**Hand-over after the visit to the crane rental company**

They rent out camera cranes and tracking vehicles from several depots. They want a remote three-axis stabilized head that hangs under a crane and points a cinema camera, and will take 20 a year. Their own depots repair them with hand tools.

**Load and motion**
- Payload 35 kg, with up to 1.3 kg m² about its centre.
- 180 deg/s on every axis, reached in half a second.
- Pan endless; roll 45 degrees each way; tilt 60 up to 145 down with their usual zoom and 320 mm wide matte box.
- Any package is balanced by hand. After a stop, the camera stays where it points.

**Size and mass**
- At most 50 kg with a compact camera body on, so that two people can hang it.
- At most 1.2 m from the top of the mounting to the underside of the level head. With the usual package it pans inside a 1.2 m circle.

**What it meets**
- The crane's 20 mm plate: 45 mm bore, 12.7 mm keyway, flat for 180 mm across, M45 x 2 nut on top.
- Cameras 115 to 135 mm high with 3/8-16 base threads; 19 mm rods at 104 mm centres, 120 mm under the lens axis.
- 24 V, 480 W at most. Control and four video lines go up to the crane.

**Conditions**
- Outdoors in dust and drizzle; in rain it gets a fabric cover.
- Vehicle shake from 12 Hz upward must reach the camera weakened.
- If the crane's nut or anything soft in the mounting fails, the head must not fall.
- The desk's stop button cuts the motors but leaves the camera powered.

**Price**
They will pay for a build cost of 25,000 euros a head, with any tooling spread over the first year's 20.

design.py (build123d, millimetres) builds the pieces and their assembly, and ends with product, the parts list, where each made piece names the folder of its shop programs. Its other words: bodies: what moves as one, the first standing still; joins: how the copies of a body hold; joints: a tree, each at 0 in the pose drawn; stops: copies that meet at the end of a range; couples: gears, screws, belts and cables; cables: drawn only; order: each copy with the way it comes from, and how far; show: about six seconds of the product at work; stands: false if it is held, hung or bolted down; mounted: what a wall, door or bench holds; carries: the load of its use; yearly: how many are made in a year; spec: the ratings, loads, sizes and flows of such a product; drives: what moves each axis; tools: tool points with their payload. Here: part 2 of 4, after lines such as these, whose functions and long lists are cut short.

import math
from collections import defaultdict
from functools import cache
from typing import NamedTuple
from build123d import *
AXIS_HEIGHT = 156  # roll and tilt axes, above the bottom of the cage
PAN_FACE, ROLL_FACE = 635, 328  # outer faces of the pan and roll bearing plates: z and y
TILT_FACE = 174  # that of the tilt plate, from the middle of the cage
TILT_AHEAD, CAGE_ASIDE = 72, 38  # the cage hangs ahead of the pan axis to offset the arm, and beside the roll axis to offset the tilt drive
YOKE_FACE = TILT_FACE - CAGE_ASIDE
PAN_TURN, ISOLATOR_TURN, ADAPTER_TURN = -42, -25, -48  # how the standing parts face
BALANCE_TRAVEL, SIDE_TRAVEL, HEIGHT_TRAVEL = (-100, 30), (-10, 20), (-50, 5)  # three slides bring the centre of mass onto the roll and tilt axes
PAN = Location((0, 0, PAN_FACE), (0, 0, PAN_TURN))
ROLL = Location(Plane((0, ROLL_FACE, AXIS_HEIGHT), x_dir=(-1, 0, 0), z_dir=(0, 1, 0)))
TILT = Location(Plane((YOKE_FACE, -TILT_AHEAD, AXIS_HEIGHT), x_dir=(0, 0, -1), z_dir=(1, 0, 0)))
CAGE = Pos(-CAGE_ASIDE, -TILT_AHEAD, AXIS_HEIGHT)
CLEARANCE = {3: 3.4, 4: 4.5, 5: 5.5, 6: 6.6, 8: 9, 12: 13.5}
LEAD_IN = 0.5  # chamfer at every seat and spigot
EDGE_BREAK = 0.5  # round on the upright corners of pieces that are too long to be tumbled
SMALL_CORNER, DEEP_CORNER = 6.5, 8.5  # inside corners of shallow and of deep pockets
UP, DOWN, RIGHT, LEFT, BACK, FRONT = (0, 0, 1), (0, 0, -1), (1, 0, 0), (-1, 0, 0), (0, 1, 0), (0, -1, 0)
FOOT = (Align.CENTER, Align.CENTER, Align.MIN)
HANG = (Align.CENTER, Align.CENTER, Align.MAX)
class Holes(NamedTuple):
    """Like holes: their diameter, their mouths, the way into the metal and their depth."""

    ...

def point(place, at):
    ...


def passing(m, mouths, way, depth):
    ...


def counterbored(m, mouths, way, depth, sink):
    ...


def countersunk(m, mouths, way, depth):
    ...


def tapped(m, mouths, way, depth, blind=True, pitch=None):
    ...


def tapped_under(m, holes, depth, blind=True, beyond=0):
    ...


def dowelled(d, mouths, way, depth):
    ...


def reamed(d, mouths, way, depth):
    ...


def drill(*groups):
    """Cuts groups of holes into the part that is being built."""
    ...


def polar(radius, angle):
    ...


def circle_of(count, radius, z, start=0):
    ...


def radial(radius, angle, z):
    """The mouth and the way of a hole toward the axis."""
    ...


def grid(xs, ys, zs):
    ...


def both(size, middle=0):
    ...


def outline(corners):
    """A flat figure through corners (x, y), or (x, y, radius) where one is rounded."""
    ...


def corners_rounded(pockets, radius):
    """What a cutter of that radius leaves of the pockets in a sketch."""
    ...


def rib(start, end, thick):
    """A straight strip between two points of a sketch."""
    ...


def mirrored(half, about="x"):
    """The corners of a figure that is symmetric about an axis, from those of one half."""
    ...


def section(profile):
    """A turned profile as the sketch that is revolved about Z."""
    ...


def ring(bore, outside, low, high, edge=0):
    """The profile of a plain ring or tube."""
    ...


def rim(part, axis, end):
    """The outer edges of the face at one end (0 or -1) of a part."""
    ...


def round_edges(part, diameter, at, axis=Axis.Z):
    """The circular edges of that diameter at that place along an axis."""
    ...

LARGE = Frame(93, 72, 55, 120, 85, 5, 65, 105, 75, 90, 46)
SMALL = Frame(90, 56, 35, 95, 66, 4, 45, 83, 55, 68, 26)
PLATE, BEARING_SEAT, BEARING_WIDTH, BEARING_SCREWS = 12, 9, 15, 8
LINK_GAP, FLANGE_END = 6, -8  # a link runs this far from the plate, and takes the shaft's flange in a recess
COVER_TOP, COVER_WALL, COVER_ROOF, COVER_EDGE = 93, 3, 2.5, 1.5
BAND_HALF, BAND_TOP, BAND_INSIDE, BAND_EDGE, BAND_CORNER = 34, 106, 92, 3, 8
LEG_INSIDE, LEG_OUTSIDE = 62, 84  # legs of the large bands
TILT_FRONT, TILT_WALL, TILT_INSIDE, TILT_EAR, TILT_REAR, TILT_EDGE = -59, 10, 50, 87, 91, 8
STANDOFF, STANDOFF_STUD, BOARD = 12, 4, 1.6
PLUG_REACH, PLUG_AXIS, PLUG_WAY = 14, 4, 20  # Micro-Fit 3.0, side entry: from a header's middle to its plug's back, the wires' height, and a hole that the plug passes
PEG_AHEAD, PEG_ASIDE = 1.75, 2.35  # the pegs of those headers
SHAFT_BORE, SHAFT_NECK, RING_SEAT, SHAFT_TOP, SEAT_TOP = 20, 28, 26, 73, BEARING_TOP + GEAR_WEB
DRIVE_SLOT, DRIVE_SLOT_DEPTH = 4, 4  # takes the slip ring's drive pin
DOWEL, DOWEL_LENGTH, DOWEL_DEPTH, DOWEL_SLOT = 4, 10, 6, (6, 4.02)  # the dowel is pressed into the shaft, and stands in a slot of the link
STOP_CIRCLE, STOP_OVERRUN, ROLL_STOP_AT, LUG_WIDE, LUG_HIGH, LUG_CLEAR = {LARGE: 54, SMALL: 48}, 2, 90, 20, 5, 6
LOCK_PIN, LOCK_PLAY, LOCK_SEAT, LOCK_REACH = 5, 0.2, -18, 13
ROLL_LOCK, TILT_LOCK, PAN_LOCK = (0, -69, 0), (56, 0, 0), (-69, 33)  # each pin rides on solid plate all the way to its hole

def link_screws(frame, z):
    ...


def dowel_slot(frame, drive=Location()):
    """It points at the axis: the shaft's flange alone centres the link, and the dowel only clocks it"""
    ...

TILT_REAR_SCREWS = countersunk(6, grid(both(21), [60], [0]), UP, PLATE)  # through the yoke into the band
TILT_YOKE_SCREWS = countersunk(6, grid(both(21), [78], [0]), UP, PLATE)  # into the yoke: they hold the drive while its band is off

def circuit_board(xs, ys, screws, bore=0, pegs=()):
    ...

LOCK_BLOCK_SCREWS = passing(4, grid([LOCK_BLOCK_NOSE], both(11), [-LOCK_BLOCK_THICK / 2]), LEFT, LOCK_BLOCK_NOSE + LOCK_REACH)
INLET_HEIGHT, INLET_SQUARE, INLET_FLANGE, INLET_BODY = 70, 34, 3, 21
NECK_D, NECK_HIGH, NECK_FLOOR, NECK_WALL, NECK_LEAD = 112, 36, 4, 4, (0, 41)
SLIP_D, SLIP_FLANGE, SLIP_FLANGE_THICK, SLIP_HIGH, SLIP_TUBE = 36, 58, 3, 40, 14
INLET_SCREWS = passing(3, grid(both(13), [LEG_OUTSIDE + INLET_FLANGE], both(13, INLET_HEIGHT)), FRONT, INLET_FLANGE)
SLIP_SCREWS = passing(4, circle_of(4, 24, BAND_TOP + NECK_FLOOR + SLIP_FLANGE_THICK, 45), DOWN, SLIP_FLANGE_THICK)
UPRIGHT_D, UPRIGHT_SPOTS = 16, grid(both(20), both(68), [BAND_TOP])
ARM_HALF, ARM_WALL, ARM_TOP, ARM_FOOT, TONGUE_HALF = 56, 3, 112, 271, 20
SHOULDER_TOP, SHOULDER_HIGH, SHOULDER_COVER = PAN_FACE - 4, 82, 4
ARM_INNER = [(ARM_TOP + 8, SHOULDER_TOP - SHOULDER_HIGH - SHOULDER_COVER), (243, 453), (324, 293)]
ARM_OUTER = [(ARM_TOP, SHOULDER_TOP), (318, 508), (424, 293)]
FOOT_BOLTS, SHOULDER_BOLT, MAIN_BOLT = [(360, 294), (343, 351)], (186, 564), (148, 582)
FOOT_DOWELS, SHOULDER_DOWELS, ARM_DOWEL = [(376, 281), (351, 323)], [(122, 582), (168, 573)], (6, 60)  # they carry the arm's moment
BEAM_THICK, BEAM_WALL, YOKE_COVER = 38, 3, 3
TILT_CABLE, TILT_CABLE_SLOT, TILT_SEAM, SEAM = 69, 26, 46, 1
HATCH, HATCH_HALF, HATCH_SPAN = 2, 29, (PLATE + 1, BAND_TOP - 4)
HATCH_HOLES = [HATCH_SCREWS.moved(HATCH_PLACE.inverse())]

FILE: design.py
def make_hatch():
    with BuildPart() as hatch:
        with BuildSketch(), Locations((0, sum(HATCH_SPAN) / 2)):
            RectangleRounded(2 * HATCH_HALF, HATCH_SPAN[1] - HATCH_SPAN[0], 4)
        extrude(amount=HATCH)
        drill(*HATCH_HOLES)
    return hatch.part


# ================================================================ neck, isolator and mount
NECK_TOP = BAND_TOP + NECK_HIGH  # these stand in the pan drive's frame
NECK_STEP, NECK_COLLAR = 2, 14  # it narrows under the flange, over a bevelled shoulder
NECK_PROFILE = [
    (12.5, BAND_TOP), (NECK_D / 2, BAND_TOP, 1), (NECK_D / 2, NECK_TOP - NECK_COLLAR, 1.5), (NECK_D / 2 - NECK_STEP, NECK_TOP - NECK_COLLAR), (NECK_D / 2 - NECK_STEP, NECK_TOP),
    (NECK_D / 2 - NECK_WALL, NECK_TOP), (NECK_D / 2 - NECK_WALL, BAND_TOP + NECK_FLOOR), (12.5, BAND_TOP + NECK_FLOOR),
]
NECK_HOLES = [passing(4, SLIP_SCREWS.exits(), DOWN, NECK_FLOOR), Holes(PLUG_WAY, [(*NECK_LEAD, BAND_TOP + NECK_FLOOR)], DOWN, NECK_FLOOR)]


def make_neck():
    with BuildPart() as neck:
        revolve(section(NECK_PROFILE), Axis.Z)
        drill(*NECK_HOLES)
    return neck.part


NECK_UPRIGHT_PROFILE = ring(CLEARANCE[8], UPRIGHT_D, 0, NECK_HIGH, LEAD_IN)


def make_neck_upright():
    with BuildPart() as upright:
        revolve(section(NECK_UPRIGHT_PROFILE), Axis.Z)
    return upright.part


NECK_FLANGE_D, NECK_FLANGE_HIGH, SPACER_HIGH, SPACER_D = 172, 21, 17, 16
ISOLATOR_FLATS, ISOLATOR_PLATE, ISOLATOR_BORE, ISOLATOR_CIRCLE, ISOLATOR_ROWS = 208, 8, 114, 65, 6
ROPE_ROW, ROPE_HIGH, ROPE_D, ROPE_LOOPS, ROPE_PITCH, ROPE_BAR, ROPE_SCREWS = 93, 50, 4.8, 7, 10.5, (96, 14, 10), 43.5
NECK_FLANGE_TOP = NECK_TOP + NECK_FLANGE_HIGH
LOWER_PLATE = Location((0, 0, PAN_FACE + NECK_FLANGE_TOP + SPACER_HIGH), (0, 0, ISOLATOR_TURN))
UPPER_PLATE = LOWER_PLATE * Pos(0, 0, 2 * ISOLATOR_PLATE + ROPE_HIGH) * Rot(180, 0, 0)
ROPE_PLACES = [Rot(0, 0, 30 + 360 * k / ISOLATOR_ROWS) * Pos(ROPE_ROW, 0, ISOLATOR_PLATE) * Rot(0, 0, 90) for k in range(ISOLATOR_ROWS)]
PLATE_BOLTS = passing(6, circle_of(ISOLATOR_ROWS, ISOLATOR_CIRCLE, ISOLATOR_PLATE, PAN_TURN - ISOLATOR_TURN), DOWN, ISOLATOR_PLATE)
BAR_BOLTS = passing(5, [point(at, (x, 0, -ISOLATOR_PLATE)) for at in ROPE_PLACES for x in both(ROPE_SCREWS)], UP, ISOLATOR_PLATE)
ISOLATOR_PLATE_HOLES = [PLATE_BOLTS, BAR_BOLTS]
UPRIGHT_BOLTS = counterbored(8, [(x, y, NECK_FLANGE_TOP) for x, y, _ in UPRIGHT_SPOTS], DOWN, NECK_FLANGE_HIGH, 11)
# The safety tether hangs inside the isolator, from the mount flange to the neck flange. 64 kg that fall through its 7 mm of slack pull 5 kN
NECK_WEB, TETHER_AT, TETHER_D, EYE_THREAD, BOND_AT = 12, 177, 6, 10, 140
RIM_GROOVE, RIM_GROOVE_D = both(1.5, NECK_TOP + 10), NECK_FLANGE_D - 4  # the line round the flange's rim
NECK_FLANGE_PROFILE = [
    (0, NECK_FLANGE_TOP - NECK_WEB), (NECK_D / 2 - NECK_WALL, NECK_FLANGE_TOP - NECK_WEB), (NECK_D / 2 - NECK_WALL, NECK_TOP, 1), (NECK_FLANGE_D / 2, NECK_TOP, 3),
    (NECK_FLANGE_D / 2, RIM_GROOVE[0]), (RIM_GROOVE_D / 2, RIM_GROOVE[0]), (RIM_GROOVE_D / 2, RIM_GROOVE[1]), (NECK_FLANGE_D / 2, RIM_GROOVE[1]),
    (NECK_FLANGE_D / 2, NECK_FLANGE_TOP, 1), (0, NECK_FLANGE_TOP),
]
LOWER_EYE = tapped(EYE_THREAD, [(*polar(36, TETHER_AT - PAN_TURN), NECK_FLANGE_TOP)], DOWN, NECK_WEB, blind=False)
NECK_FLANGE_HOLES = [
    UPRIGHT_BOLTS,
    tapped_under(6, PLATE_BOLTS, NECK_FLANGE_HIGH, blind=False, beyond=SPACER_HIGH).moved(PAN.inverse() * LOWER_PLATE),
    LOWER_EYE,
]


def make_neck_flange():
    with BuildPart() as flange:
        revolve(section(NECK_FLANGE_PROFILE), Axis.Z)
        drill(*NECK_FLANGE_HOLES)
    return flange.part


SPACER_PROFILE = ring(CLEARANCE[6], SPACER_D, 0, SPACER_HIGH, LEAD_IN)


def make_isolator_spacer():
    with BuildPart() as spacer:
        revolve(section(SPACER_PROFILE), Axis.Z)
    return spacer.part


def make_isolator_plate():
    with BuildPart() as plate:
        with BuildSketch() as hexagon:
            RegularPolygon(ISOLATOR_FLATS / 2, ISOLATOR_ROWS, major_radius=False)
            chamfer(hexagon.vertices(), 7)
            Circle(ISOLATOR_BORE / 2, mode=Mode.SUBTRACT)
        extrude(amount=ISOLATOR_PLATE)
        drill(*ISOLATOR_PLATE_HOLES)
    return plate.part


ROPE_THREADS = [tapped(5, grid(both(ROPE_SCREWS), [0], [z]), way, ROPE_BAR[2], blind=False) for z, way in ((0, UP), (ROPE_HIGH, DOWN))]


def make_rope_isolator():
    """A coil of stainless rope, pinched between two split bars."""
    coil = (ROPE_HIGH - ROPE_BAR[2]) / 2
    turns = Plane((-ROPE_LOOPS * ROPE_PITCH / 2, 0, ROPE_HIGH / 2), x_dir=DOWN, z_dir=RIGHT)
    with BuildPart() as isolator:
        with BuildLine(mode=Mode.PRIVATE):
            path = turns * Helix(ROPE_PITCH, ROPE_PITCH / 2, coil)
        with BuildSketch(Plane(path @ 0, z_dir=path % 0)):
            Circle(ROPE_D / 2)
        half_loop = sweep(path=path, is_frenet=True, mode=Mode.PRIVATE)
        with Locations((0, 0, 0), (0, 0, ROPE_HIGH - ROPE_BAR[2])):
            Box(*ROPE_BAR, align=FOOT)
        for k in range(2 * ROPE_LOOPS):
            add(half_loop.rotate(Axis(turns.origin, RIGHT), 180 * k).moved(Pos(k * ROPE_PITCH / 2 + 0.01 * (k % 2), 0, 0)))
        drill(*ROPE_THREADS)
    return isolator.part


ADAPTER = Location((0, 0, UPPER_PLATE.position.Z), (0, 0, ADAPTER_TURN))
ADAPTER_D, ADAPTER_HIGH, POST_CIRCLE, POSTS = 170, 27, 73, 4
POST_HIGH, POST_HEAD_HIGH, POST_HEAD_D, POST_ROD, POST_SUNK = 26, 27, 30, 12, 12
POST_HEX, POST_BLANK, POST_COLLAR, POST_THREAD, POST_RELIEF = 19, 23, 5, 16, (9.5, 4)  # the last: the thread's round relief, across and wide
MOUNT_LOW = ADAPTER_HIGH + POST_HIGH + POST_HEAD_HIGH
MOUNT_D, MOUNT_HIGH, MOUNT_KEY, KEY_SUNK = 180, 16, (32, 12.7, 10), 5  # the key suits a 1/2 inch keyway
MOUNT_KEY_AT = Rot(0, 0, 42) * Pos(64, 0, MOUNT_HIGH - KEY_SUNK)
STUD_D, STUD_PITCH, STUD_BORE, STUD_HIGH, STUD_HEAD, STUD_HEAD_HIGH = 45, 2, 35, 49, 76, 8
CLIP_AT, CLIP_REACH, CLIP_THICK = 112, 16, 1.6  # the main cable enters between two posts here
CLIP_PLACE = Rot(0, 0, CLIP_AT) * Pos(POST_CIRCLE, CLIP_REACH, ADAPTER_HIGH) * Rot(0, 0, -90)
CLIP_SCREW = passing(5, [(0, 0, CLIP_THICK)], DOWN, CLIP_THICK)
ADAPTER_PROFILE = ring(ISOLATOR_BORE, ADAPTER_D, 0, ADAPTER_HIGH, 1)
POST_SEATS = tapped(12, circle_of(POSTS, POST_CIRCLE, ADAPTER_HIGH), DOWN, POST_THREAD + 2)
ADAPTER_HOLES = [
    tapped_under(6, PLATE_BOLTS, 14).moved(ADAPTER.inverse() * UPPER_PLATE),
    POST_SEATS,
    tapped_under(5, CLIP_SCREW, 10).moved(CLIP_PLACE),
]
POST_SET_SCREWS = [tapped(6, *radial(ADAPTER_D / 2, 360 * k / POSTS, 19), ADAPTER_D / 2 - POST_CIRCLE - 3, blind=False) for k in range(POSTS)]
RECESS_CUTTER, RECESS_DEPTH, RECESS_SPAN = 25, 4, (15, 22)  # the oblong recesses in the rim
RECESS_ANGLES = [half + side for half in (0, 180) for side in both(30)]


def make_adapter_ring():
    with BuildPart() as adapter:
        revolve(section(ADAPTER_PROFILE), Axis.Z)
        with Locations(*[(*polar((ADAPTER_D + RECESS_CUTTER) / 2 - RECESS_DEPTH, angle), RECESS_SPAN[0]) for angle in RECESS_ANGLES]):
            Cylinder(RECESS_CUTTER / 2, RECESS_SPAN[1] - RECESS_SPAN[0], align=FOOT, mode=Mode.SUBTRACT)
        drill(*ADAPTER_HOLES, *POST_SET_SCREWS)
    return adapter.part


POST_TOP, POST_RELIEF_AT = POST_HIGH + POST_SUNK, -POST_RELIEF[1] / 2 - 0.1
POST_PROFILE = [
    (0, -POST_THREAD), (6, -POST_THREAD, 1.2), (6, 0), (POST_BLANK / 2, 0), (POST_BLANK / 2, POST_COLLAR), (POST_ROD / 2 - 0.02, POST_COLLAR),
    (POST_ROD / 2 - 0.02, POST_TOP, 0.3), (0, POST_TOP),
]
POST_SCREW = tapped(8, [(0, 0, POST_TOP)], DOWN, 16)


def make_adapter_post():
    """A spanner on its collar preloads the M12 foot; its rod stands in the post head, and is drawn up by the flange's screw."""
    root, wide = POST_RELIEF
    with BuildPart() as post:
        revolve(section(POST_PROFILE), Axis.Z)
        with Locations((0, 0, POST_RELIEF_AT)):
            Torus((root + wide) / 2, wide / 2, mode=Mode.SUBTRACT)
        with BuildSketch():
            Circle(POST_BLANK)
            RegularPolygon(POST_HEX / 2, 6, major_radius=False, mode=Mode.SUBTRACT)
        extrude(amount=POST_COLLAR, mode=Mode.SUBTRACT)
        drill(POST_SCREW)
    return post.part


POST_HEAD_BORE = 8.4
POST_HEAD_PROFILE = [
    (POST_ROD / 2, 0, LEAD_IN), (POST_HEAD_D / 2, 0, 6), (POST_HEAD_D / 2, POST_HEAD_HIGH, 3), (POST_HEAD_BORE / 2, POST_HEAD_HIGH), (POST_HEAD_BORE / 2, POST_SUNK), (POST_ROD / 2, POST_SUNK),
]


def make_post_head():
    with BuildPart() as head:
        revolve(section(POST_HEAD_PROFILE), Axis.Z)
    return head.part


MOUNT = ADAPTER * Pos(0, 0, MOUNT_LOW)
MOUNT_PROFILE = [(STUD_D / 2, 0, LEAD_IN), (MOUNT_D / 2, 0, 1), (MOUNT_D / 2, MOUNT_HIGH, 1), (STUD_D / 2, MOUNT_HIGH, LEAD_IN)]
MOUNT_SCREWS = countersunk(8, circle_of(POSTS, POST_CIRCLE, MOUNT_HIGH), DOWN, MOUNT_HIGH)
STUD_SCREWS = passing(6, circle_of(6, 31, -STUD_HEAD_HIGH), UP, STUD_HEAD_HIGH)
MOUNT_KEY_SCREWS = counterbored(4, grid(both(8), [0], [MOUNT_KEY[2]]), DOWN, MOUNT_KEY[2], 4.5)
UPPER_EYE = tapped(EYE_THREAD, [(*polar(51, TETHER_AT - ADAPTER_TURN), 0)], UP, MOUNT_HIGH, blind=False)
BOND_EYE = tapped(EYE_THREAD, [(*polar(70, BOND_AT), 0)], UP, MOUNT_HIGH, blind=False)  # for the carrier's safety bond, should nut or stud let go
MOUNT_HOLES = [
    MOUNT_SCREWS, UPPER_EYE, BOND_EYE,
    tapped_under(6, STUD_SCREWS, MOUNT_HIGH, blind=False),
    tapped_under(4, MOUNT_KEY_SCREWS, MOUNT_HIGH - KEY_SUNK, blind=False).moved(MOUNT_KEY_AT),
]


def make_mount_flange():
    """A flat, keyed seat for the carrier's plate, whose 45 mm bore centres the stud."""
    with BuildPart() as flange:
        revolve(section(MOUNT_PROFILE), Axis.Z)
        with BuildSketch(Plane(MOUNT_KEY_AT)):
            SlotOverall(*MOUNT_KEY[:2])
        extrude(amount=KEY_SUNK, mode=Mode.SUBTRACT)
        drill(*MOUNT_HOLES)
    return flange.part


def make_mount_key():
    with BuildPart() as key:
        with BuildSketch():
            SlotOverall(MOUNT_KEY[0] - 0.2, MOUNT_KEY[1] - 0.04)
        extrude(amount=MOUNT_KEY[2])
        chamfer(rim(key, Axis.Z, -1), LEAD_IN)
        drill(MOUNT_KEY_SCREWS)
    return key.part


STUD_TOP = MOUNT_HIGH + STUD_HIGH
STUD_PROFILE = [
    (STUD_BORE / 2, -STUD_HEAD_HIGH, 2), (STUD_HEAD / 2, -STUD_HEAD_HIGH, 1), (STUD_HEAD / 2, 0), (STUD_D / 2 - 0.02, 0), (STUD_D / 2 - 0.02, STUD_TOP, 2), (STUD_BORE / 2, STUD_TOP, 1),
]
STUD_THREAD = (MOUNT_HIGH + 8, STUD_TOP)  # M45 x 2, for the carrier's castle nut


def make_stud():
    with BuildPart() as stud:
        revolve(section(STUD_PROFILE), Axis.Z)
        drill(STUD_SCREWS)
    return stud.part


def make_slip_ring_case():
    low = BAND_TOP + NECK_FLOOR
    with BuildPart() as case:
        revolve(section([(SLIP_TUBE / 2 + 0.1, low), (SLIP_FLANGE / 2, low), (SLIP_FLANGE / 2, low + SLIP_FLANGE_THICK), (SLIP_D / 2, low + SLIP_FLANGE_THICK), (SLIP_D / 2, low + SLIP_HIGH, 1),
                         (0, low + SLIP_HIGH), (0, low + SLIP_HIGH - 4), (11.1, low + SLIP_HIGH - 4), (11.1, low + 4), (SLIP_TUBE / 2 + 0.1, low + 4)]), Axis.Z)
        drill(SLIP_SCREWS)
    return case.part


def make_slip_ring_rotor():
    low, pin = BAND_TOP + NECK_FLOOR, SHAFT_TOP - DRIVE_SLOT_DEPTH / 2
    with BuildPart() as rotor:
        revolve(section([(0, pin - 4), (SLIP_TUBE / 2, pin - 4, 1), (SLIP_TUBE / 2, low + 4.05), (11, low + 4.05), (11, low + SLIP_HIGH - 4.05), (0, low + SLIP_HIGH - 4.05)]), Axis.Z)
        with Locations((0, 0, pin)):  # the loose drive pin
            Cylinder(DRIVE_SLOT / 2 - 0.03, 24, rotation=(0, 90, 0))
    return rotor.part


INLET = Location(Plane((0, LEG_OUTSIDE, INLET_HEIGHT), x_dir=RIGHT, z_dir=BACK))
PLUG_END, MAIN_CABLE = 84, 12


def make_inlet_socket():
    with BuildPart() as socket:
        with BuildSketch():
            RectangleRounded(INLET_SQUARE, INLET_SQUARE, 3)
        extrude(amount=INLET_FLANGE)
        with Locations((0, 0, -12)):
            Cylinder(INLET_BODY / 2, 30, align=FOOT)
        drill(INLET_SCREWS.moved(INLET.inverse()))
    return socket.part


def make_inlet_plug():
    nut = [(INLET_BODY / 2, 7), (15, 7, 1), (15, 23, 2), (10, 23)]
    boot = [(10, 46), (9.5, 46), (9.5, 76), (10.3, 76), (10.3, 81), (7.5, PLUG_END), (0, PLUG_END), (0, 18), (INLET_BODY / 2, 18)]
    with BuildPart() as plug:
        revolve(section(nut + boot), Axis.Z)
        with Locations((0, 0, 9)), PolarLocations(15.4, 16):
            Cylinder(1.2, 11, align=FOOT, mode=Mode.SUBTRACT)
    return plug.part


EYE_OUTER, EYE_INNER, EYE_COLLAR, EYE_SHANK = 45, 25, 25, 15


def make_eye_bolt():
    wire = (EYE_OUTER - EYE_INNER) / 2
    with BuildPart() as eye:
        revolve(section([(0, -EYE_SHANK), (EYE_THREAD / 2, -EYE_SHANK, 1), (EYE_THREAD / 2, 0), (EYE_COLLAR / 2, 0), (EYE_COLLAR / 2, 3.4), (2.8, 7.5), (0, 7.5)]), Axis.Z)
        with Locations((0, 0, EYE_OUTER / 2 + 0.5)):
            Torus((EYE_OUTER - wire) / 2, wire / 2, rotation=(90, 0, 0))
    return eye.part


def make_cable_clip():
    with BuildPart() as clip:
        with BuildSketch(Plane.XZ):
            with Locations((CLIP_REACH, MAIN_CABLE / 2 + CLIP_THICK)):
                Circle(MAIN_CABLE / 2 + CLIP_THICK)
            add(outline([(-6, 0), (CLIP_REACH, 0), (CLIP_REACH, CLIP_THICK), (-6, CLIP_THICK)]))
            with Locations((CLIP_REACH, MAIN_CABLE / 2 + CLIP_THICK)):
                Circle(MAIN_CABLE / 2, mode=Mode.SUBTRACT)
        extrude(amount=6, both=True)
        drill(CLIP_SCREW)
    return clip.part


# ================================================================ shoulder, controller box and arm
SHOULDER = Pos(0, 0, SHOULDER_TOP)  # its origin is on the pan axis, in its top face
SHOULDER_FRONT, SHOULDER_ROOF, SHOULDER_WALL, SHOULDER_CHIN, SHOULDER_SEAM = -58, 14, 5, 12, 103
FACET = [(ARM_HALF, SHOULDER_FRONT, -32), (ARM_HALF, 23, 0), (30, SHOULDER_FRONT, 0)]  # cut across each upper front corner
SHOULDER_TONGUE = [(ARM_TOP, -32), (160, -32, 12), (202, -58, 10), (194, -80, 8), (ARM_TOP, -80)]
SHOULDER_CABLE = -21
IN_SHOULDER = SHOULDER.inverse() * PAN
PAN_SCREWS = passing(5, link_screws(LARGE, SHOULDER_TOP - SHOULDER_ROOF - PAN_FACE), UP, SHOULDER_ROOF - (SHOULDER_TOP - PAN_FACE - FLANGE_END)).moved(IN_SHOULDER)
PAN_LOCK_PLACE = Pos(*PAN_LOCK, PAN_FACE + LOCK_SEAT - SHOULDER_TOP) * Rot(0, 180, 0)
COVER_LOW = -SHOULDER_HIGH - SHOULDER_COVER
SHOULDER_COVER_SCREWS = passing(4, grid(both(50.5), [-20], [COVER_LOW]) + grid(both(46), [ARM_TOP - 6], [COVER_LOW]), UP, SHOULDER_COVER)
SHOULDER_HOLES = [
    PAN_SCREWS,
    Holes(25, [(0, 0, PAN_FACE + FLANGE_END - SHOULDER_TOP)], DOWN, PAN_SCREWS.depth),
    tapped_under(4, SHOULDER_COVER_SCREWS, 10),
    tapped_under(4, LOCK_BLOCK_SCREWS, 12).moved(PAN_LOCK_PLACE),
    passing(12, [(TONGUE_HALF, MAIN_BOLT[0], MAIN_BOLT[1] - SHOULDER_TOP)], LEFT, 2 * TONGUE_HALF),
    passing(8, [(TONGUE_HALF, SHOULDER_BOLT[0], SHOULDER_BOLT[1] - SHOULDER_TOP)], LEFT, 2 * TONGUE_HALF),
    reamed(ARM_DOWEL[0], [(TONGUE_HALF, y, z - SHOULDER_TOP) for y, z in SHOULDER_DOWELS], LEFT, 2 * TONGUE_HALF),
    Holes(PLUG_WAY, [(0, ARM_TOP, SHOULDER_CABLE)], FRONT, 15),
]


def facet_plane(side):
    a, b, c = (Vector(side * x, y, z) for x, y, z in FACET)
    return Plane(a, z_dir=(b - a).cross(c - a) * side)


def make_shoulder():
    inside = ARM_HALF - SHOULDER_WALL
    room = mirrored([(40, -41, 20), (inside, 30, 30), (inside, ARM_TOP - 12, DEEP_CORNER)], "y")
    side = [(SHOULDER_FRONT, 0), (SHOULDER_FRONT, SHOULDER_CHIN - SHOULDER_HIGH), (SHOULDER_FRONT + SHOULDER_CHIN, -SHOULDER_HIGH), (ARM_TOP, -SHOULDER_HIGH), (ARM_TOP, 0)]
    with BuildPart() as shoulder:
        extrude(Plane.YZ * outline(side), ARM_HALF, both=True)
        extrude(Plane.YZ * outline(SHOULDER_TONGUE), TONGUE_HALF, both=True)
        for hand in (1, -1):
            split(bisect_by=facet_plane(hand), keep=Keep.BOTTOM)
            with Locations((hand * ARM_HALF, SHOULDER_SEAM, 0)):  # the line that runs beside the joint
                Box(SEAM, SEAM, 4 * SHOULDER_HIGH, rotation=(0, 0, 45), mode=Mode.SUBTRACT)
        with BuildSketch(Plane.XY.offset(-SHOULDER_HIGH)):
            add(outline(room))
        extrude(amount=SHOULDER_HIGH - SHOULDER_ROOF, mode=Mode.SUBTRACT)
        with BuildSketch(Plane.XY.offset(-SHOULDER_ROOF)), Locations((0, 73)):  # the roof is thick only round the shaft
            RectangleRounded(2 * inside - 6, 50, DEEP_CORNER)
        extrude(amount=SHOULDER_ROOF - 8, mode=Mode.SUBTRACT)
        Cylinder(LARGE.flange / 2, SHOULDER_TOP - PAN_FACE - FLANGE_END, align=HANG, mode=Mode.SUBTRACT)
        chamfer(round_edges(shoulder, LARGE.flange, 0), LEAD_IN)
        extrude(dowel_slot(LARGE, IN_SHOULDER), DOWEL_DEPTH, dir=DOWN, mode=Mode.SUBTRACT)
        drill(*SHOULDER_HOLES)
    return shoulder.part


BOX_HALF, BOX_MIDDLE, BOX_HIGH, BOX_WALL, BOX_FLOOR, BOX_SUMP, BOX_SUMP_HIGH = 46, 4, 48, 3, 5, 44, 16  # the sump is shallow, so that the matte box passes under it
BOX = SHOULDER * Pos(0, BOX_MIDDLE, COVER_LOW)
BOX_SCREWS = countersunk(4, grid(both(BOX_HALF - 7), both(BOX_HALF - 7), [SHOULDER_COVER]), DOWN, SHOULDER_COVER)
CONTROLLER_HALF, CONTROLLER_SCREWS = 30, grid(both(26), both(26), [0])
CONTROLLER_FEED, CONTROLLER_DESK, CONTROLLER_CAMERA = (-10, -22), (-22, 0), (20, 2)  # its plugs
CONTROLLER = Pos(0, 0, BOX_FLOOR - BOX_HIGH + STANDOFF)
BOX_SOCKETS = tapped(10, grid((3, 23), [36], [-BOX_HIGH]), UP, BOX_FLOOR, blind=False, pitch=1)  # behind the matte box's sweep
BOX_HOLES = [tapped_under(4, BOX_SCREWS, 10), tapped(3, [(x, y, BOX_FLOOR - BOX_HIGH) for x, y, _ in CONTROLLER_SCREWS], DOWN, BOX_FLOOR, blind=False), BOX_SOCKETS]


def make_controller_box():
    inside = BOX_HALF - BOX_WALL
    with BuildPart() as box:
        with BuildSketch():
            RectangleRounded(2 * BOX_HALF, 2 * BOX_HALF, 6)
        extrude(amount=-BOX_HIGH)
        chamfer(rim(box, Axis.Z, 0), 2)
        with BuildSketch(Plane.XY.offset(-BOX_HIGH)):
            RectangleRounded(BOX_SUMP, BOX_SUMP, 10)
        extrude(amount=-BOX_SUMP_HIGH)
        chamfer(rim(box, Axis.Z, 0), 3)
        corner = [(inside - 17, -inside, DEEP_CORNER), (inside, 17 - inside, DEEP_CORNER)]
        extrude(outline(mirrored(mirrored(corner), "y")), BOX_FLOOR - BOX_HIGH, mode=Mode.SUBTRACT)
        with BuildSketch():  # room for the spare length of the leads
            RectangleRounded(BOX_SUMP - 2 * BOX_WALL, BOX_SUMP - 2 * BOX_WALL, DEEP_CORNER)
        extrude(amount=BOX_FLOOR - BOX_HIGH - BOX_SUMP_HIGH, mode=Mode.SUBTRACT)
        drill(*BOX_HOLES)
    return box.part


def make_controller_board():
    return circuit_board(both(CONTROLLER_HALF), both(CONTROLLER_HALF), CONTROLLER_SCREWS)


POWER_X, POWER_Y, POWER_SCREWS = both(47), both(31), grid(both(43), both(27), [0])
POWER_IN, POWER_PAN, POWER_LOGIC, POWER_BUS = (-29, -24), (11, -25), (-8, -25), (14, 25)  # its plugs
POWER = Pos(0, 51, STANDOFF - SHOULDER_HIGH)
COVER_SOCKETS = tapped(10, grid((-2, 22), [91], [COVER_LOW]), UP, SHOULDER_COVER, blind=False, pitch=1)
SHOULDER_COVER_HOLES = [
    SHOULDER_COVER_SCREWS,
    BOX_SCREWS.moved(SHOULDER.inverse() * BOX),
    tapped(3, [point(POWER, (x, y, -STANDOFF)) for x, y, _ in POWER_SCREWS], DOWN, SHOULDER_COVER, blind=False),
    COVER_SOCKETS,
]


def make_shoulder_cover():
    with BuildPart() as cover:
        with BuildSketch(Plane.XY.offset(COVER_LOW)):
            add(outline(mirrored([(ARM_HALF, SHOULDER_FRONT + SHOULDER_CHIN, 2), (ARM_HALF, ARM_TOP)], "y")))
            with Locations((0, -4)):
                RectangleRounded(56, 44, 10, mode=Mode.SUBTRACT)
        extrude(amount=SHOULDER_COVER)
        drill(*SHOULDER_COVER_HOLES)
    return cover.part


def make_power_board():
    return circuit_board(POWER_X, POWER_Y, POWER_SCREWS)


# An arm half lies along its own x, as in the bar that it is cut from, with the split face on z = 0
ARM = Location(Plane.YZ) * Location((250, 436, 0), (0, 0, -50))
ARM_SKETCH = ARM.inverse() * Location(Plane.YZ)
ARM_RIBS, ARM_RIB, ARM_POST, ARM_CUP, ARM_LEDGE = (0.36, 0.53, 0.7), 5, 16, (27, 14, 3), 0.5


def on_arm(spot, x=0):
    return point(ARM_SKETCH, (*spot, x))


def arm_station(share, across=0.5):
    """A place on the arm, so far along it and so far from its inner edge, with x pointing outward."""
    inner, outer = (Edge.make_three_point_arc(*map(on_arm, arc)).position_at(share) for arc in (ARM_INNER, ARM_OUTER))
    return Location(Plane(inner + (outer - inner) * across, x_dir=outer - inner, z_dir=UP))


TIE_BOLTS = counterbored(6, [point(arm_station(s), (0, 0, -ARM_HALF)) for s in ARM_RIBS], UP, ARM_HALF, 7)
TONGUE_BOLTS = counterbored(8, [on_arm(b, -ARM_HALF) for b in (*FOOT_BOLTS, SHOULDER_BOLT)], UP, ARM_HALF - TONGUE_HALF, 9)
MAIN_BOLT_HOLE = passing(12, [on_arm(MAIN_BOLT, ARM_HALF)], DOWN, ARM_HALF - TONGUE_HALF)
NEAR_DOWELS, FAR_DOWELS = (
    dowelled(ARM_DOWEL[0], [on_arm(spot, way[2] * TONGUE_HALF) for spot in FOOT_DOWELS + SHOULDER_DOWELS], way, ARM_DOWEL[1] / 2 - TONGUE_HALF + 1) for way in (UP, DOWN)
)
NEAR_ARM_HOLES = [tapped_under(6, TIE_BOLTS, 14), tapped_under(8, TONGUE_BOLTS, 16, beyond=2 * TONGUE_HALF), MAIN_BOLT_HOLE, NEAR_DOWELS]
FAR_ARM_HOLES = [TIE_BOLTS, TONGUE_BOLTS, tapped_under(12, MAIN_BOLT_HOLE, 24, beyond=2 * TONGUE_HALF), FAR_DOWELS]


def arm_side(over=0):
    """The arm's side view; with over, its ends run on by so much."""
    (_, low), (_, high), (front, _), (rear, _) = ARM_INNER[0], ARM_OUTER[0], ARM_INNER[-1], ARM_OUTER[-1]
    with BuildSketch() as side:
        with BuildLine():
            ThreePointArc(*map(on_arm, ARM_INNER))
            ThreePointArc(*map(on_arm, ARM_OUTER))
            Polyline(*map(on_arm, dict.fromkeys([ARM_INNER[0], (ARM_TOP - over, low), (ARM_TOP - over, high), ARM_OUTER[0]])))
            Polyline(*map(on_arm, [ARM_INNER[-1], (front, ARM_FOOT - over), (rear, ARM_FOOT - over), ARM_OUTER[-1]]))
        make_face()
        fillet(side.vertices().sort_by_distance(on_arm(ARM_INNER[0]))[0], DEEP_CORNER)
    return side.sketch


def arm_bays():
    """The pockets between the ribs and the bosses of the tongue bolts."""
    with BuildSketch() as bays:
        add(offset(arm_side(30), -ARM_WALL - ARM_LEDGE, mode=Mode.PRIVATE))
        add(ARM_SKETCH * outline([(ARM_TOP + 6, 700), (0, 700), (0, 0), (500, 0), (500, ARM_FOOT + 27), (ARM_TOP + 6, ARM_FOOT + 27)]), mode=Mode.SUBTRACT)
        with Locations(*map(arm_station, ARM_RIBS)):
            Rectangle(140, ARM_RIB, mode=Mode.SUBTRACT)
            Circle(ARM_POST / 2 + ARM_LEDGE, mode=Mode.SUBTRACT)
        for bolt, boss in ((FOOT_BOLTS[0], 20), (FOOT_BOLTS[1], 20), (SHOULDER_BOLT, 20), (MAIN_BOLT, 26)):
            with Locations(on_arm(bolt)):
                Circle(boss / 2, mode=Mode.SUBTRACT)
        for ends in (((ARM_TOP, MAIN_BOLT[1]), MAIN_BOLT), (MAIN_BOLT, SHOULDER_BOLT), FOOT_BOLTS):  # webs tie the bosses to the solid ends, and take the dowels
            add(rib(*map(on_arm, ends), 13), mode=Mode.SUBTRACT)
    return corners_rounded(bays, SMALL_CORNER)


def arm_half(side, holes):
    taper = ARM_HALF - BAND_HALF
    with BuildPart() as half:
        extrude(arm_side(), ARM_HALF, dir=(0, 0, side))
        chamfer([e for e in rim(half, Axis.Z, -1 if side > 0 else 0) if point(ARM, e.center())[2] > ARM_FOOT + 1], COVER_EDGE)
        with Locations(ARM.inverse() * Location((side * ARM_HALF, ARM_INNER[-1][0], ARM_FOOT), (0, 45, 0))):  # the foot narrows to the roll band
            Box(taper * math.sqrt(2), 400, taper * math.sqrt(2), mode=Mode.SUBTRACT)
        with BuildSketch():
            add(offset(arm_side(30), -ARM_WALL, mode=Mode.PRIVATE))
            with Locations(*map(arm_station, ARM_RIBS)):
                Circle(ARM_POST / 2, mode=Mode.SUBTRACT)
        extrude(amount=side * TONGUE_HALF, mode=Mode.SUBTRACT)
        extrude(arm_bays(), ARM_HALF - ARM_WALL, dir=(0, 0, side), mode=Mode.SUBTRACT)
        drill(*holes)
    return half.part


def make_near_arm():
    return arm_half(1, NEAR_ARM_HOLES)


def make_far_arm():
    return arm_half(-1, FAR_ARM_HOLES)


BOLT_CUP_PROFILE = [(CLEARANCE[12] / 2, 0), (ARM_CUP[0] / 2, 0), (ARM_CUP[0] / 2, ARM_CUP[1], 1.5), (10, ARM_CUP[1], LEAD_IN), (10, ARM_CUP[2]), (CLEARANCE[12] / 2, ARM_CUP[2])]


def make_bolt_cup():
    """The round fitting on the arm: it shrouds the head of the main bolt."""
    with BuildPart() as cup:
        revolve(section(BOLT_CUP_PROFILE), Axis.Z)
    return cup.part


# ================================================================ yoke
HUB_HALF, HUB_CORNER, HUB_BACK, HUB_FRONT, JAW_PLAY = 56, 10, -20, -62, 0.05  # in the roll drive's frame
BEAM_REAR = ROLL_FACE + HUB_BACK
BEAM_FRONT, BEAM_OUTER = BEAM_REAR - BEAM_THICK, YOKE_FACE + BEAM_THICK
ROLL_SCREWS = counterbored(5, link_screws(LARGE, HUB_BACK), UP, FLANGE_END - HUB_BACK, 5.5)
HUB_BOLTS = passing(6, grid(both(38), [-HUB_HALF], both(11, HUB_BACK - BEAM_THICK / 2)), BACK, HUB_HALF - BAND_HALF - JAW_PLAY)
ROLL_LOCK_PLACE = Pos(*ROLL_LOCK[:2], LOCK_SEAT) * Rot(0, 0, 90) * Rot(0, 180, 0)
# A lead screw under the beam's tail moves it through the jaws; the thread is lined with a wire insert
SIDE_SCREW, SIDE_SCREW_LENGTH, SIDE_SCREW_LOW, SIDE_PLAY = 8, 65, -43, 0.1

SIDE_NUT = tapped(SIDE_SCREW, [(HUB_HALF, SIDE_SCREW_LOW, HUB_BACK - BEAM_THICK / 2)], LEFT, HUB_HALF / 2 + 3, blind=False)
HUB_HOLES = [
    ROLL_SCREWS, HUB_BOLTS, SIDE_NUT,
    tapped_under(6, HUB_BOLTS, HUB_BOLTS.depth, blind=False, beyond=2 * (BAND_HALF + JAW_PLAY)),
    Holes(25, [(0, 0, FLANGE_END)], DOWN, FLANGE_END - HUB_BACK),
    tapped_under(4, LOCK_BLOCK_SCREWS, 12).moved(ROLL_LOCK_PLACE),
]


def make_yoke_hub():
    """The beam slides between its jaws to balance roll; four bolts draw them shut."""
    corner = [(HUB_HALF - HUB_CORNER, -HUB_HALF), (HUB_HALF, HUB_CORNER - HUB_HALF)]
    with BuildPart() as hub:
        with BuildSketch(Plane.XY.offset(HUB_FRONT)):
            add(outline(mirrored(mirrored(corner), "y")))
        extrude(amount=-LINK_GAP - HUB_FRONT)
        chamfer(rim(hub, Axis.Z, 0), BAND_EDGE)
        with Locations((0, 0, HUB_BACK)):
            Box(3 * HUB_HALF, 2 * (BAND_HALF + JAW_PLAY), -HUB_FRONT, align=HANG, mode=Mode.SUBTRACT)
        with BuildSketch(Plane.XY.offset(HUB_FRONT)):  # lets a key reach the screws
            RectangleRounded(HUB_HALF, 2 * HUB_HALF - 14, DEEP_CORNER)
        extrude(amount=HUB_BACK - HUB_FRONT, mode=Mode.SUBTRACT)
        with Locations((0, 0, FLANGE_END)):
            Cylinder(LARGE.flange / 2, LINK_GAP, align=FOOT, mode=Mode.SUBTRACT)
        chamfer(round_edges(hub, LARGE.flange, -LINK_GAP), LEAD_IN)
        extrude(dowel_slot(LARGE), DOWEL_DEPTH, dir=DOWN, mode=Mode.SUBTRACT)
        with Locations((0, HUB_HALF, -LINK_GAP)):  # the lug that meets the bumpers
            Box(LUG_WIDE, HUB_HALF - LARGE.flange / 2 - LUG_CLEAR, LUG_HIGH, align=(Align.CENTER, Align.MAX, Align.MIN))
        drill(*HUB_HOLES)
    return hub.part


# The yoke lies along its own x, as in the bar that it is cut from; its plan is given as (x, y) of the product
YOKE = Location((90, 200, AXIS_HEIGHT), (0, 0, -53))
YOKE_SKETCH = YOKE.inverse() * Pos(0, 0, AXIS_HEIGHT)
BEAM_TAIL, BEAM_END, BEAM_EAR = -86, TILT_INSIDE - TILT_AHEAD, TILT_EAR - TILT_AHEAD
BEAM_LOW, BEAM_ROOF, BEAM_CORNER, BEAM_RIB, BEAM_DUCT, BEAM_SLOT = YOKE_COVER - BAND_HALF, 3, 32, 4, 7, 7
BEAM_PLAN = [
    (BEAM_TAIL, BEAM_FRONT), (YOKE_FACE - BEAM_CORNER, BEAM_FRONT, 12), (YOKE_FACE, BEAM_FRONT - BEAM_CORNER, 12), (YOKE_FACE, BEAM_EAR + 22),
    (YOKE_FACE + PLATE, BEAM_EAR + 4, DEEP_CORNER), (YOKE_FACE + PLATE, BEAM_END), (BEAM_OUTER, BEAM_END),
    (BEAM_OUTER, BEAM_REAR - BEAM_CORNER, 8), (BEAM_OUTER - BEAM_CORNER, BEAM_REAR, 8), (BEAM_TAIL, BEAM_REAR),
]
BEAM_ENDS = [(x, y) for x, y, *_ in BEAM_PLAN if x == BEAM_TAIL or y == BEAM_END]
BEAM_MIDDLE, BEAM_HOLLOW = BEAM_FRONT + BEAM_THICK / 2, (HUB_HALF + 10, BEAM_EAR + 31)  # the hollow runs from this x to this y


def beam_wall(inset):
    """The corners of the beam's hollow length, so far inside its faces."""
    skew, (start, stop) = inset * math.tan(math.pi / 8), BEAM_HOLLOW
    inner = [(start, BEAM_FRONT + inset), (YOKE_FACE - BEAM_CORNER + skew, BEAM_FRONT + inset), (YOKE_FACE + inset, BEAM_FRONT - BEAM_CORNER + skew), (YOKE_FACE + inset, stop)]
    return inner + [(BEAM_OUTER - inset, stop), (BEAM_OUTER - inset, BEAM_REAR - BEAM_CORNER - skew), (BEAM_OUTER - BEAM_CORNER - skew, BEAM_REAR - inset), (start, BEAM_REAR - inset)]


# The beam is open below, so ribs zigzag from wall to wall to carry its twist; the cover is screwed to their knees
KNEE, KNEE_PITCH = 3.5, 40
KNEES = [
    *[(BEAM_OUTER - KNEE if k % 2 else YOKE_FACE + KNEE, BEAM_FRONT - BEAM_CORNER + 2 - KNEE_PITCH * k) for k in range(4, -1, -1)],
    (BEAM_OUTER - BEAM_CORNER / 2 - 2.5, BEAM_REAR - BEAM_CORNER / 2 - 2.5), (YOKE_FACE - BEAM_CORNER + 2, BEAM_FRONT + KNEE), (BEAM_HOLLOW[0] + 2, BEAM_REAR - KNEE),
]
YOKE_COVER_SPOTS = [*KNEES, (BEAM_OUTER - BEAM_THICK / 2, BEAM_EAR + 21), (BEAM_TAIL + 21, BEAM_MIDDLE)]
YOKE_COVER_SCREWS = countersunk(3, [(x, y, -BAND_HALF) for x, y in YOKE_COVER_SPOTS], UP, YOKE_COVER).moved(YOKE_SKETCH)
IN_YOKE = YOKE.inverse()
BEAM_CABLE, BEAM_WINDOW = PLATE + 13, (-21, 11)
THRUST_THICK, THRUST_WIDE, THRUST_SPAN = 10, 32, (-53, 23)
THRUST = Location(Plane((BEAM_TAIL, BEAM_MIDDLE, AXIS_HEIGHT), x_dir=FRONT, z_dir=LEFT))  # on the beam's tail, with y up
THRUST_SCREWS = passing(6, grid([0], (-20, 14), [THRUST_THICK]), DOWN, THRUST_THICK)
THRUST_BORE = Holes(SIDE_SCREW + 0.2, [(0, SIDE_SCREW_LOW, THRUST_THICK)], DOWN, THRUST_THICK)
YOKE_HOLES = [
    tapped_under(6, THRUST_SCREWS, 12).moved(IN_YOKE * THRUST),
    tapped_under(3, YOKE_COVER_SCREWS, 7),
    passing(6, TILT_REAR_SCREWS.exits(), UP, BEAM_THICK - PLATE).moved(IN_YOKE * TILT),
    tapped_under(6, TILT_YOKE_SCREWS, 15).moved(IN_YOKE * TILT),
    Holes(PLUG_WAY, [(0, TILT_INSIDE, BEAM_CABLE)], BACK, 78, blind=True).moved(IN_YOKE * TILT),
    Holes(PLUG_WAY, [(0, TILT_CABLE, BEAM_THICK + 1)], DOWN, 14, blind=True).moved(IN_YOKE * TILT),
]


def beam_hollow(ribbed):
    ledge = ARM_LEDGE if ribbed else 0
    with BuildSketch() as hollow:
        add(outline(beam_wall(BEAM_WALL + ledge)))
        with Locations(*KNEES):
            Circle(KNEE + ledge, mode=Mode.SUBTRACT)
        if ribbed:
            add([rib(a, b, BEAM_RIB) for a, b in zip(KNEES, KNEES[1:])], mode=Mode.SUBTRACT)
        else:  # the duct runs on under the hub
            add(rib((BEAM_WINDOW[0], BEAM_MIDDLE), (BEAM_HOLLOW[0] + 10, BEAM_MIDDLE), 2 * SMALL_CORNER))
    return YOKE_SKETCH * corners_rounded(hollow, SMALL_CORNER - 0.2)


def beam_slots():
    """The hub's bolts end the beam's travel in these."""
    with BuildSketch() as slots:
        with Locations(*[(x - sum(SIDE_TRAVEL) / 2, y) for x, y, _ in HUB_BOLTS.moved(ROLL).mouths]):
            SlotOverall(SIDE_TRAVEL[1] - SIDE_TRAVEL[0] + 6, BEAM_SLOT)
    return YOKE_SKETCH * slots.sketch


def make_yoke():
    left, right = BEAM_WINDOW
    window = [(left, BEAM_MIDDLE - SMALL_CORNER, SMALL_CORNER), (right, BEAM_MIDDLE - SMALL_CORNER, SMALL_CORNER), (right, BEAM_REAR), (left, BEAM_REAR)]
    underside = Plane.XY.offset(BEAM_LOW)
    with BuildPart() as yoke:
        extrude(underside * YOKE_SKETCH * outline(BEAM_PLAN), BAND_HALF - BEAM_LOW, dir=UP)
        chamfer(rim(yoke, Axis.Z, -1), COVER_EDGE)
        ends = yoke.edges().filter_by(Axis.Z)
        fillet([ends.sort_by_distance(point(YOKE_SKETCH, (*corner, 0)))[0] for corner in BEAM_ENDS], EDGE_BREAK)
        extrude(underside * beam_hollow(ribbed=False), BEAM_DUCT, dir=UP, mode=Mode.SUBTRACT)  # the harness lies under the ribs
        extrude(underside * beam_hollow(ribbed=True), BAND_HALF - BEAM_ROOF - BEAM_LOW, dir=UP, mode=Mode.SUBTRACT)
        extrude(underside * YOKE_SKETCH * outline(window), 12 - BEAM_LOW, dir=UP, mode=Mode.SUBTRACT)  # it comes in here from the roll shaft
        extrude(underside * beam_slots(), BAND_HALF - BEAM_LOW, dir=UP, mode=Mode.SUBTRACT)
        drill(*YOKE_HOLES)
    return yoke.part


def make_yoke_cover():
    """It slides between the hub's jaws with the beam, so it is faced to its thickness."""
    with BuildPart() as cover:
        with BuildSketch(Plane.XY.offset(-BAND_HALF)):
            add(YOKE_SKETCH * outline(BEAM_PLAN))
            add(beam_slots(), mode=Mode.SUBTRACT)
        extrude(amount=YOKE_COVER)
        drill(YOKE_COVER_SCREWS)
    return cover.part


def make_thrust_plate():
    """The side screw turns in it, between its head and a locked nut"""
    with BuildPart() as plate:
        with BuildSketch(), Locations((0, sum(THRUST_SPAN) / 2)):
            RectangleRounded(THRUST_WIDE, THRUST_SPAN[1] - THRUST_SPAN[0], 8)
        extrude(amount=THRUST_THICK)
        drill(THRUST_SCREWS, THRUST_BORE)
    return plate.part


# ================================================================ cage: its origin is on the tilt axis, in the middle
CAGE_OUTER, CAGE_THICK, CAGE_HALF, CAGE_FLOOR, CAGE_TOP = TILT_FACE - LINK_GAP, 20, 38, -110, 155
CAGE_INNER = CAGE_OUTER - CAGE_THICK
BASE_HIGH, BASE_ROOF, BASE_WALL, BASE_END, BASE_COVER, BASE_CORNER = 40, 9, 7, 140, 4, 14
BASE_LOW = CAGE_FLOOR - BASE_HIGH
BRIDGE_THICK, BRIDGE_TOP, BRIDGE_BAR, BRIDGE_LEAN, BRIDGE_FOOT = 27, 211, 16, 18, 8
BRIDGE_Y = BRIDGE_THICK / 2 - CAGE_HALF
IN_CAGE = CAGE.inverse() * TILT
CARRIER_INNER, CARRIER_HALF, CARRIER_SPAN, CARRIER_PLAY, CARRIER_SLOT = TILT_FACE + LOCK_SEAT, 30, (-75, 37), 0.05, 22
HEIGHT_SCREWS = passing(6, grid([CAGE_INNER], both(21), (-62, 28)), RIGHT, CARRIER_INNER - CAGE_INNER)
TILT_SCREWS = counterbored(4, link_screws(SMALL, LOCK_SEAT), UP, FLANGE_END - LOCK_SEAT, 4.5).moved(IN_CAGE)
# A jack screw in the near upright stands on the carrier, and bears the cage while its four clamp screws are slack
JACK, JACK_LENGTH, JACK_DOG, JACK_THREAD, JACK_AT = 8, 75, (5.5, 4), 20, (CARRIER_INNER + 4.5, 10)
CHANNEL_TOP = CARRIER_SPAN[1] - HEIGHT_TRAVEL[0] + 1
JACK_SEAT = Holes(JACK_DOG[0] + 0.1, [(*JACK_AT, CARRIER_SPAN[1])], DOWN, JACK_DOG[1] + 1, blind=True)
JACK_WAY = passing(JACK, [(*JACK_AT, CAGE_TOP)], DOWN, CAGE_TOP - CHANNEL_TOP - JACK_THREAD)
JACK_NUT = tapped_under(JACK, JACK_WAY, JACK_THREAD, blind=False)
BASE_BOLTS = counterbored(8, grid(both(CAGE_OUTER - CAGE_THICK / 2), both(22), [BASE_LOW]), UP, BASE_HIGH, 20)
BRIDGE_BOLTS = passing(8, grid(both(CAGE_OUTER - CAGE_THICK / 2 + 1), [BRIDGE_Y], [CAGE_TOP + BRIDGE_FOOT]), DOWN, BRIDGE_FOOT)
GUARD_D, GUARD_SPAN, GUARD_HIGH, GUARD_BEND, GUARD_SUNK = 4, 38, 56, 6, 10
GUARD = Pos(CAGE_OUTER - 8, 13, CAGE_TOP) * Rot(0, -BRIDGE_LEAN, 0)
# The top plate hangs on a slotted bracket outside the far upright, for camera bodies from 102 to 152 high
SHELF_LOW, SHELF_THICK, SHELF_TRAVEL, SHELF_EAR = 125, 10, (-35, 15), (43, 82)
BRACKET_THICK, BRACKET_HALF, BRACKET_LOW, BRACKET_ARM = 12, 28, 89, both(10, SHELF_LOW + SHELF_THICK / 2)
BRACKET_BOLTS = passing(6, grid([-CAGE_OUTER - BRACKET_THICK], both(17), [112]), RIGHT, BRACKET_THICK)
SHELF_SCREWS = passing(5, grid([-CAGE_OUTER - BRACKET_THICK], (51, 63, 75), [SHELF_LOW + SHELF_THICK / 2]), RIGHT, BRACKET_THICK)
WEIGHT, WEIGHT_MIDDLE, WEIGHT_PITCH = (72, 160, 12), -30, 70
WEIGHT_BOLTS = passing(8, grid([-CAGE_OUTER - WEIGHT[2]], [0], both(WEIGHT_PITCH / 2, WEIGHT_MIDDLE)), RIGHT, WEIGHT[2])


def on_side(holes, side):
    return holes._replace(mouths=[m for m in holes.mouths if m[0] * side > 0])


def upright_holes(side):
    return [on_side(tapped_under(8, BASE_BOLTS, 18), side), on_side(tapped_under(8, BRIDGE_BOLTS, 15), side)]


CARRIER_HOLES = [
    TILT_SCREWS, JACK_SEAT,
    tapped_under(6, HEIGHT_SCREWS, CAGE_OUTER - CARRIER_INNER, blind=False),
    Holes(25, [(0, 0, FLANGE_END)], DOWN, FLANGE_END - LOCK_SEAT).moved(IN_CAGE),
    tapped(10, [(*TILT_LOCK[:2], LOCK_SEAT)], UP, LUG_HIGH - LINK_GAP - LOCK_SEAT, blind=False, pitch=1).moved(IN_CAGE),
]


def make_tilt_carrier():
    """It is screwed to the tilt shaft, and the near upright slides over it"""
    with BuildPart() as carrier:
        with BuildSketch(Plane.YZ.offset(CARRIER_INNER)), Locations((0, sum(CARRIER_SPAN) / 2)):
            RectangleRounded(2 * (CARRIER_HALF - CARRIER_PLAY), CARRIER_SPAN[1] - CARRIER_SPAN[0], SMALL_CORNER)
        extrude(amount=CAGE_OUTER - CARRIER_INNER)
        with BuildSketch(Plane.YZ.offset(TILT_FACE + FLANGE_END)):
            Circle(SMALL.flange / 2)
        extrude(amount=LINK_GAP, mode=Mode.SUBTRACT)
        chamfer(round_edges(carrier, SMALL.flange, CAGE_OUTER, Axis.X), LEAD_IN)
        extrude(dowel_slot(SMALL, IN_CAGE), DOWEL_DEPTH, dir=LEFT, mode=Mode.SUBTRACT)
        with BuildSketch(Plane.YZ.offset(CAGE_OUTER)), Locations((0, -STOP_CIRCLE[SMALL])):  # the lug that meets the bumpers
            RectangleRounded(LUG_WIDE, 2 * (STOP_CIRCLE[SMALL] - SMALL.flange / 2 - LUG_CLEAR), 2)
        extrude(amount=LUG_HIGH)
        drill(*CARRIER_HOLES)
    return carrier.part


SPARE_THREAD = tapped(6, [(CAGE_OUTER - 8, -CAGE_HALF, -59)], BACK, CAGE_HALF - CARRIER_HALF, blind=False)  # for an accessory; a button screw closes it
NEAR_UPRIGHT_HOLES = [*upright_holes(1), SPARE_THREAD, JACK_WAY, JACK_NUT, Holes(GUARD_D + 0.1, grid([0], both(GUARD_SPAN / 2), [1]), DOWN, GUARD_SUNK + 2, blind=True).moved(GUARD)]
FAR_UPRIGHT_HOLES = [*upright_holes(-1), tapped_under(8, WEIGHT_BOLTS, 11), tapped_under(6, BRACKET_BOLTS, 13)]


def cage_upright(side):
    with BuildPart() as upright:
        with Locations((side * (CAGE_OUTER - CAGE_THICK / 2), 0, CAGE_FLOOR)):
            Box(CAGE_THICK, 2 * CAGE_HALF, CAGE_TOP - CAGE_FLOOR, align=FOOT)
        chamfer(upright.edges().filter_by(Axis.Z), 2)
        if side > 0:
            travel, rise = HEIGHT_TRAVEL[1] - HEIGHT_TRAVEL[0], -sum(HEIGHT_TRAVEL) / 2
            with BuildSketch(Plane.YZ.offset(CARRIER_INNER)), Locations((0, sum(CARRIER_SPAN) / 2 + rise)):  # the carrier's channel
                RectangleRounded(2 * CARRIER_HALF, CARRIER_SPAN[1] - CARRIER_SPAN[0] + travel + 2, SMALL_CORNER)
            extrude(amount=CAGE_THICK, mode=Mode.SUBTRACT)
            with BuildSketch(Plane.YZ.offset(CAGE_INNER)):
                with Locations((0, rise - TILT_LOCK[0] / 2)):  # for the harness and the lock pin
                    SlotCenterToCenter(TILT_LOCK[0] + travel, CARRIER_SLOT, rotation=90)
                with Locations(*[(y, z + rise) for _, y, z in HEIGHT_SCREWS.mouths]):  # the screws end the travel in these
                    SlotOverall(travel + 6, HEIGHT_SCREWS.d, rotation=90)
            extrude(amount=CAGE_THICK, mode=Mode.SUBTRACT)
        drill(*(NEAR_UPRIGHT_HOLES if side > 0 else FAR_UPRIGHT_HOLES))
    return upright.part


def make_near_upright():
    return cage_upright(1)


def make_far_upright():
    return cage_upright(-1)


DOVETAIL_HIGH, DOVETAIL_FOOT, DOVETAIL_LAND, DOVETAIL_ANGLE, DOVETAIL_PLAY, DOVETAIL_SPAN = 16, 22, 5, 60, 0.05, (-72, 196)
DOVETAIL_NOSE, DOVETAIL_RAMP = (4, 10), 2  # the camera goes on from the front: the nose narrows by so much a side over this length
DOVETAIL_TOP = CAGE_FLOOR + DOVETAIL_HIGH
DOVETAIL_SCREWS = countersunk(6, grid(both(12), both(20), [DOVETAIL_TOP]), DOWN, DOVETAIL_HIGH)
CAGE_SOCKETS = tapped(10, grid((45, 67, 89, 111), [-CAGE_HALF], [BASE_LOW + 18]), BACK, BASE_WALL, blind=False, pitch=1)
BASE_COVER_SCREWS = passing(3, grid((-120, 0, 128), both(CAGE_HALF - BASE_WALL / 2), [BASE_LOW - BASE_COVER]), UP, BASE_COVER)
BASE_SEAT, BASE_CABLE, GROMMET_HOLE, GROMMET_PANEL = 34, (124, 0), 20, 3
BASE_HOLES = [
    BASE_BOLTS, CAGE_SOCKETS,
    tapped_under(6, DOVETAIL_SCREWS, BASE_ROOF, blind=False),
    tapped_under(3, BASE_COVER_SCREWS, 6),
    Holes(GROMMET_HOLE, [(*BASE_CABLE, CAGE_FLOOR)], DOWN, GROMMET_PANEL),
]


def make_cage_base():
    with BuildPart() as base:
        with Locations((0, 0, BASE_LOW)):
            Box(2 * CAGE_OUTER, 2 * CAGE_HALF, BASE_HIGH, align=FOOT)
        chamfer(base.edges().filter_by(Axis.Y).group_by(Axis.Z)[0], BASE_CORNER)
        fillet(base.edges().filter_by(Axis.Z), EDGE_BREAK)
        with BuildSketch(Plane.XY.offset(BASE_LOW)):
            RectangleRounded(2 * BASE_END, 2 * (CAGE_HALF - BASE_WALL), DEEP_CORNER)
        extrude(amount=BASE_HIGH - BASE_ROOF, mode=Mode.SUBTRACT)
        with BuildSketch(Plane.XY.offset(CAGE_FLOOR - BASE_ROOF)), Locations(*grid(both((BASE_END + BASE_SEAT) / 2), [0], [0])):  # the roof is thick only under the dovetail
            RectangleRounded(BASE_END - BASE_SEAT, 2 * (CAGE_HALF - BASE_WALL), DEEP_CORNER)
        extrude(amount=BASE_ROOF - GROMMET_PANEL, mode=Mode.SUBTRACT)
        drill(*BASE_HOLES)
    return base.part


BREAKOUT_X, BREAKOUT_Y, BREAKOUT_SCREWS = both(60), both(21), grid((-56, 40), both(17), [0])
BREAKOUT_IN, BREAKOUT_CAMERA = (53, -6), (53, 10)  # side-entry plugs that face the grommet
BREAKOUT_GYRO, BREAKOUT_SOCKETS = (26, 15), [(x, -15) for x in (-12, 1, 14, 27)]
BREAKOUT_PEGS = [(x + PEG_AHEAD, y + across, 0) for (x, y), spread in ((BREAKOUT_IN, both(PEG_ASIDE)), (BREAKOUT_CAMERA, [0])) for across in spread]
BREAKOUT = Pos(28, 7, BASE_LOW + STANDOFF)
BASE_COVER_HOLES = [BASE_COVER_SCREWS, tapped(3, [point(BREAKOUT, (x, y, -STANDOFF)) for x, y, _ in BREAKOUT_SCREWS], DOWN, BASE_COVER, blind=False)]


def make_base_cover():
    with BuildPart() as cover:
        with BuildSketch(Plane.XY.offset(BASE_LOW - BASE_COVER)):
            RectangleRounded(2 * BASE_END + 12, 2 * CAGE_HALF, 2)
        extrude(amount=BASE_COVER)
        drill(*BASE_COVER_HOLES)
    return cover.part


def make_breakout_board():
    return circuit_board(BREAKOUT_X, BREAKOUT_Y, BREAKOUT_SCREWS, pegs=BREAKOUT_PEGS)


GYRO_X = 82
GYRO_SCREWS = counterbored(4, grid(both(16, GYRO_X), [BRIDGE_Y], [BRIDGE_TOP - BRIDGE_BAR]), UP, BRIDGE_BAR, 6.5)
BRIDGE_HOLES = [BRIDGE_BOLTS, GYRO_SCREWS, Holes(6, [(-30, -CAGE_HALF, BRIDGE_TOP - BRIDGE_BAR / 2)], BACK, BRIDGE_THICK)]


def make_cage_bridge():
    lean = math.tan(math.radians(BRIDGE_LEAN))
    under = BRIDGE_TOP - BRIDGE_BAR
    leg = [(CAGE_INNER - lean * (under - CAGE_TOP), under, SMALL_CORNER), (CAGE_INNER, CAGE_TOP), (CAGE_OUTER, CAGE_TOP), (CAGE_OUTER - lean * (BRIDGE_TOP - CAGE_TOP), BRIDGE_TOP, 4)]
    with BuildPart() as bridge:
        with BuildSketch(Plane.XZ.offset(CAGE_HALF)):
            add(outline([*leg, *[(-x, *rest) for x, *rest in reversed(leg)]]))
        extrude(amount=-BRIDGE_THICK)
        with BuildSketch(Plane.XY.offset(CAGE_TOP + BRIDGE_FOOT)), Locations(*grid(both(CAGE_OUTER), [BRIDGE_Y], [0])):  # recesses for the bolts
            RectangleRounded(36, 17, SMALL_CORNER)
        extrude(amount=BRIDGE_TOP, mode=Mode.SUBTRACT)
        drill(*BRIDGE_HOLES)
    return bridge.part
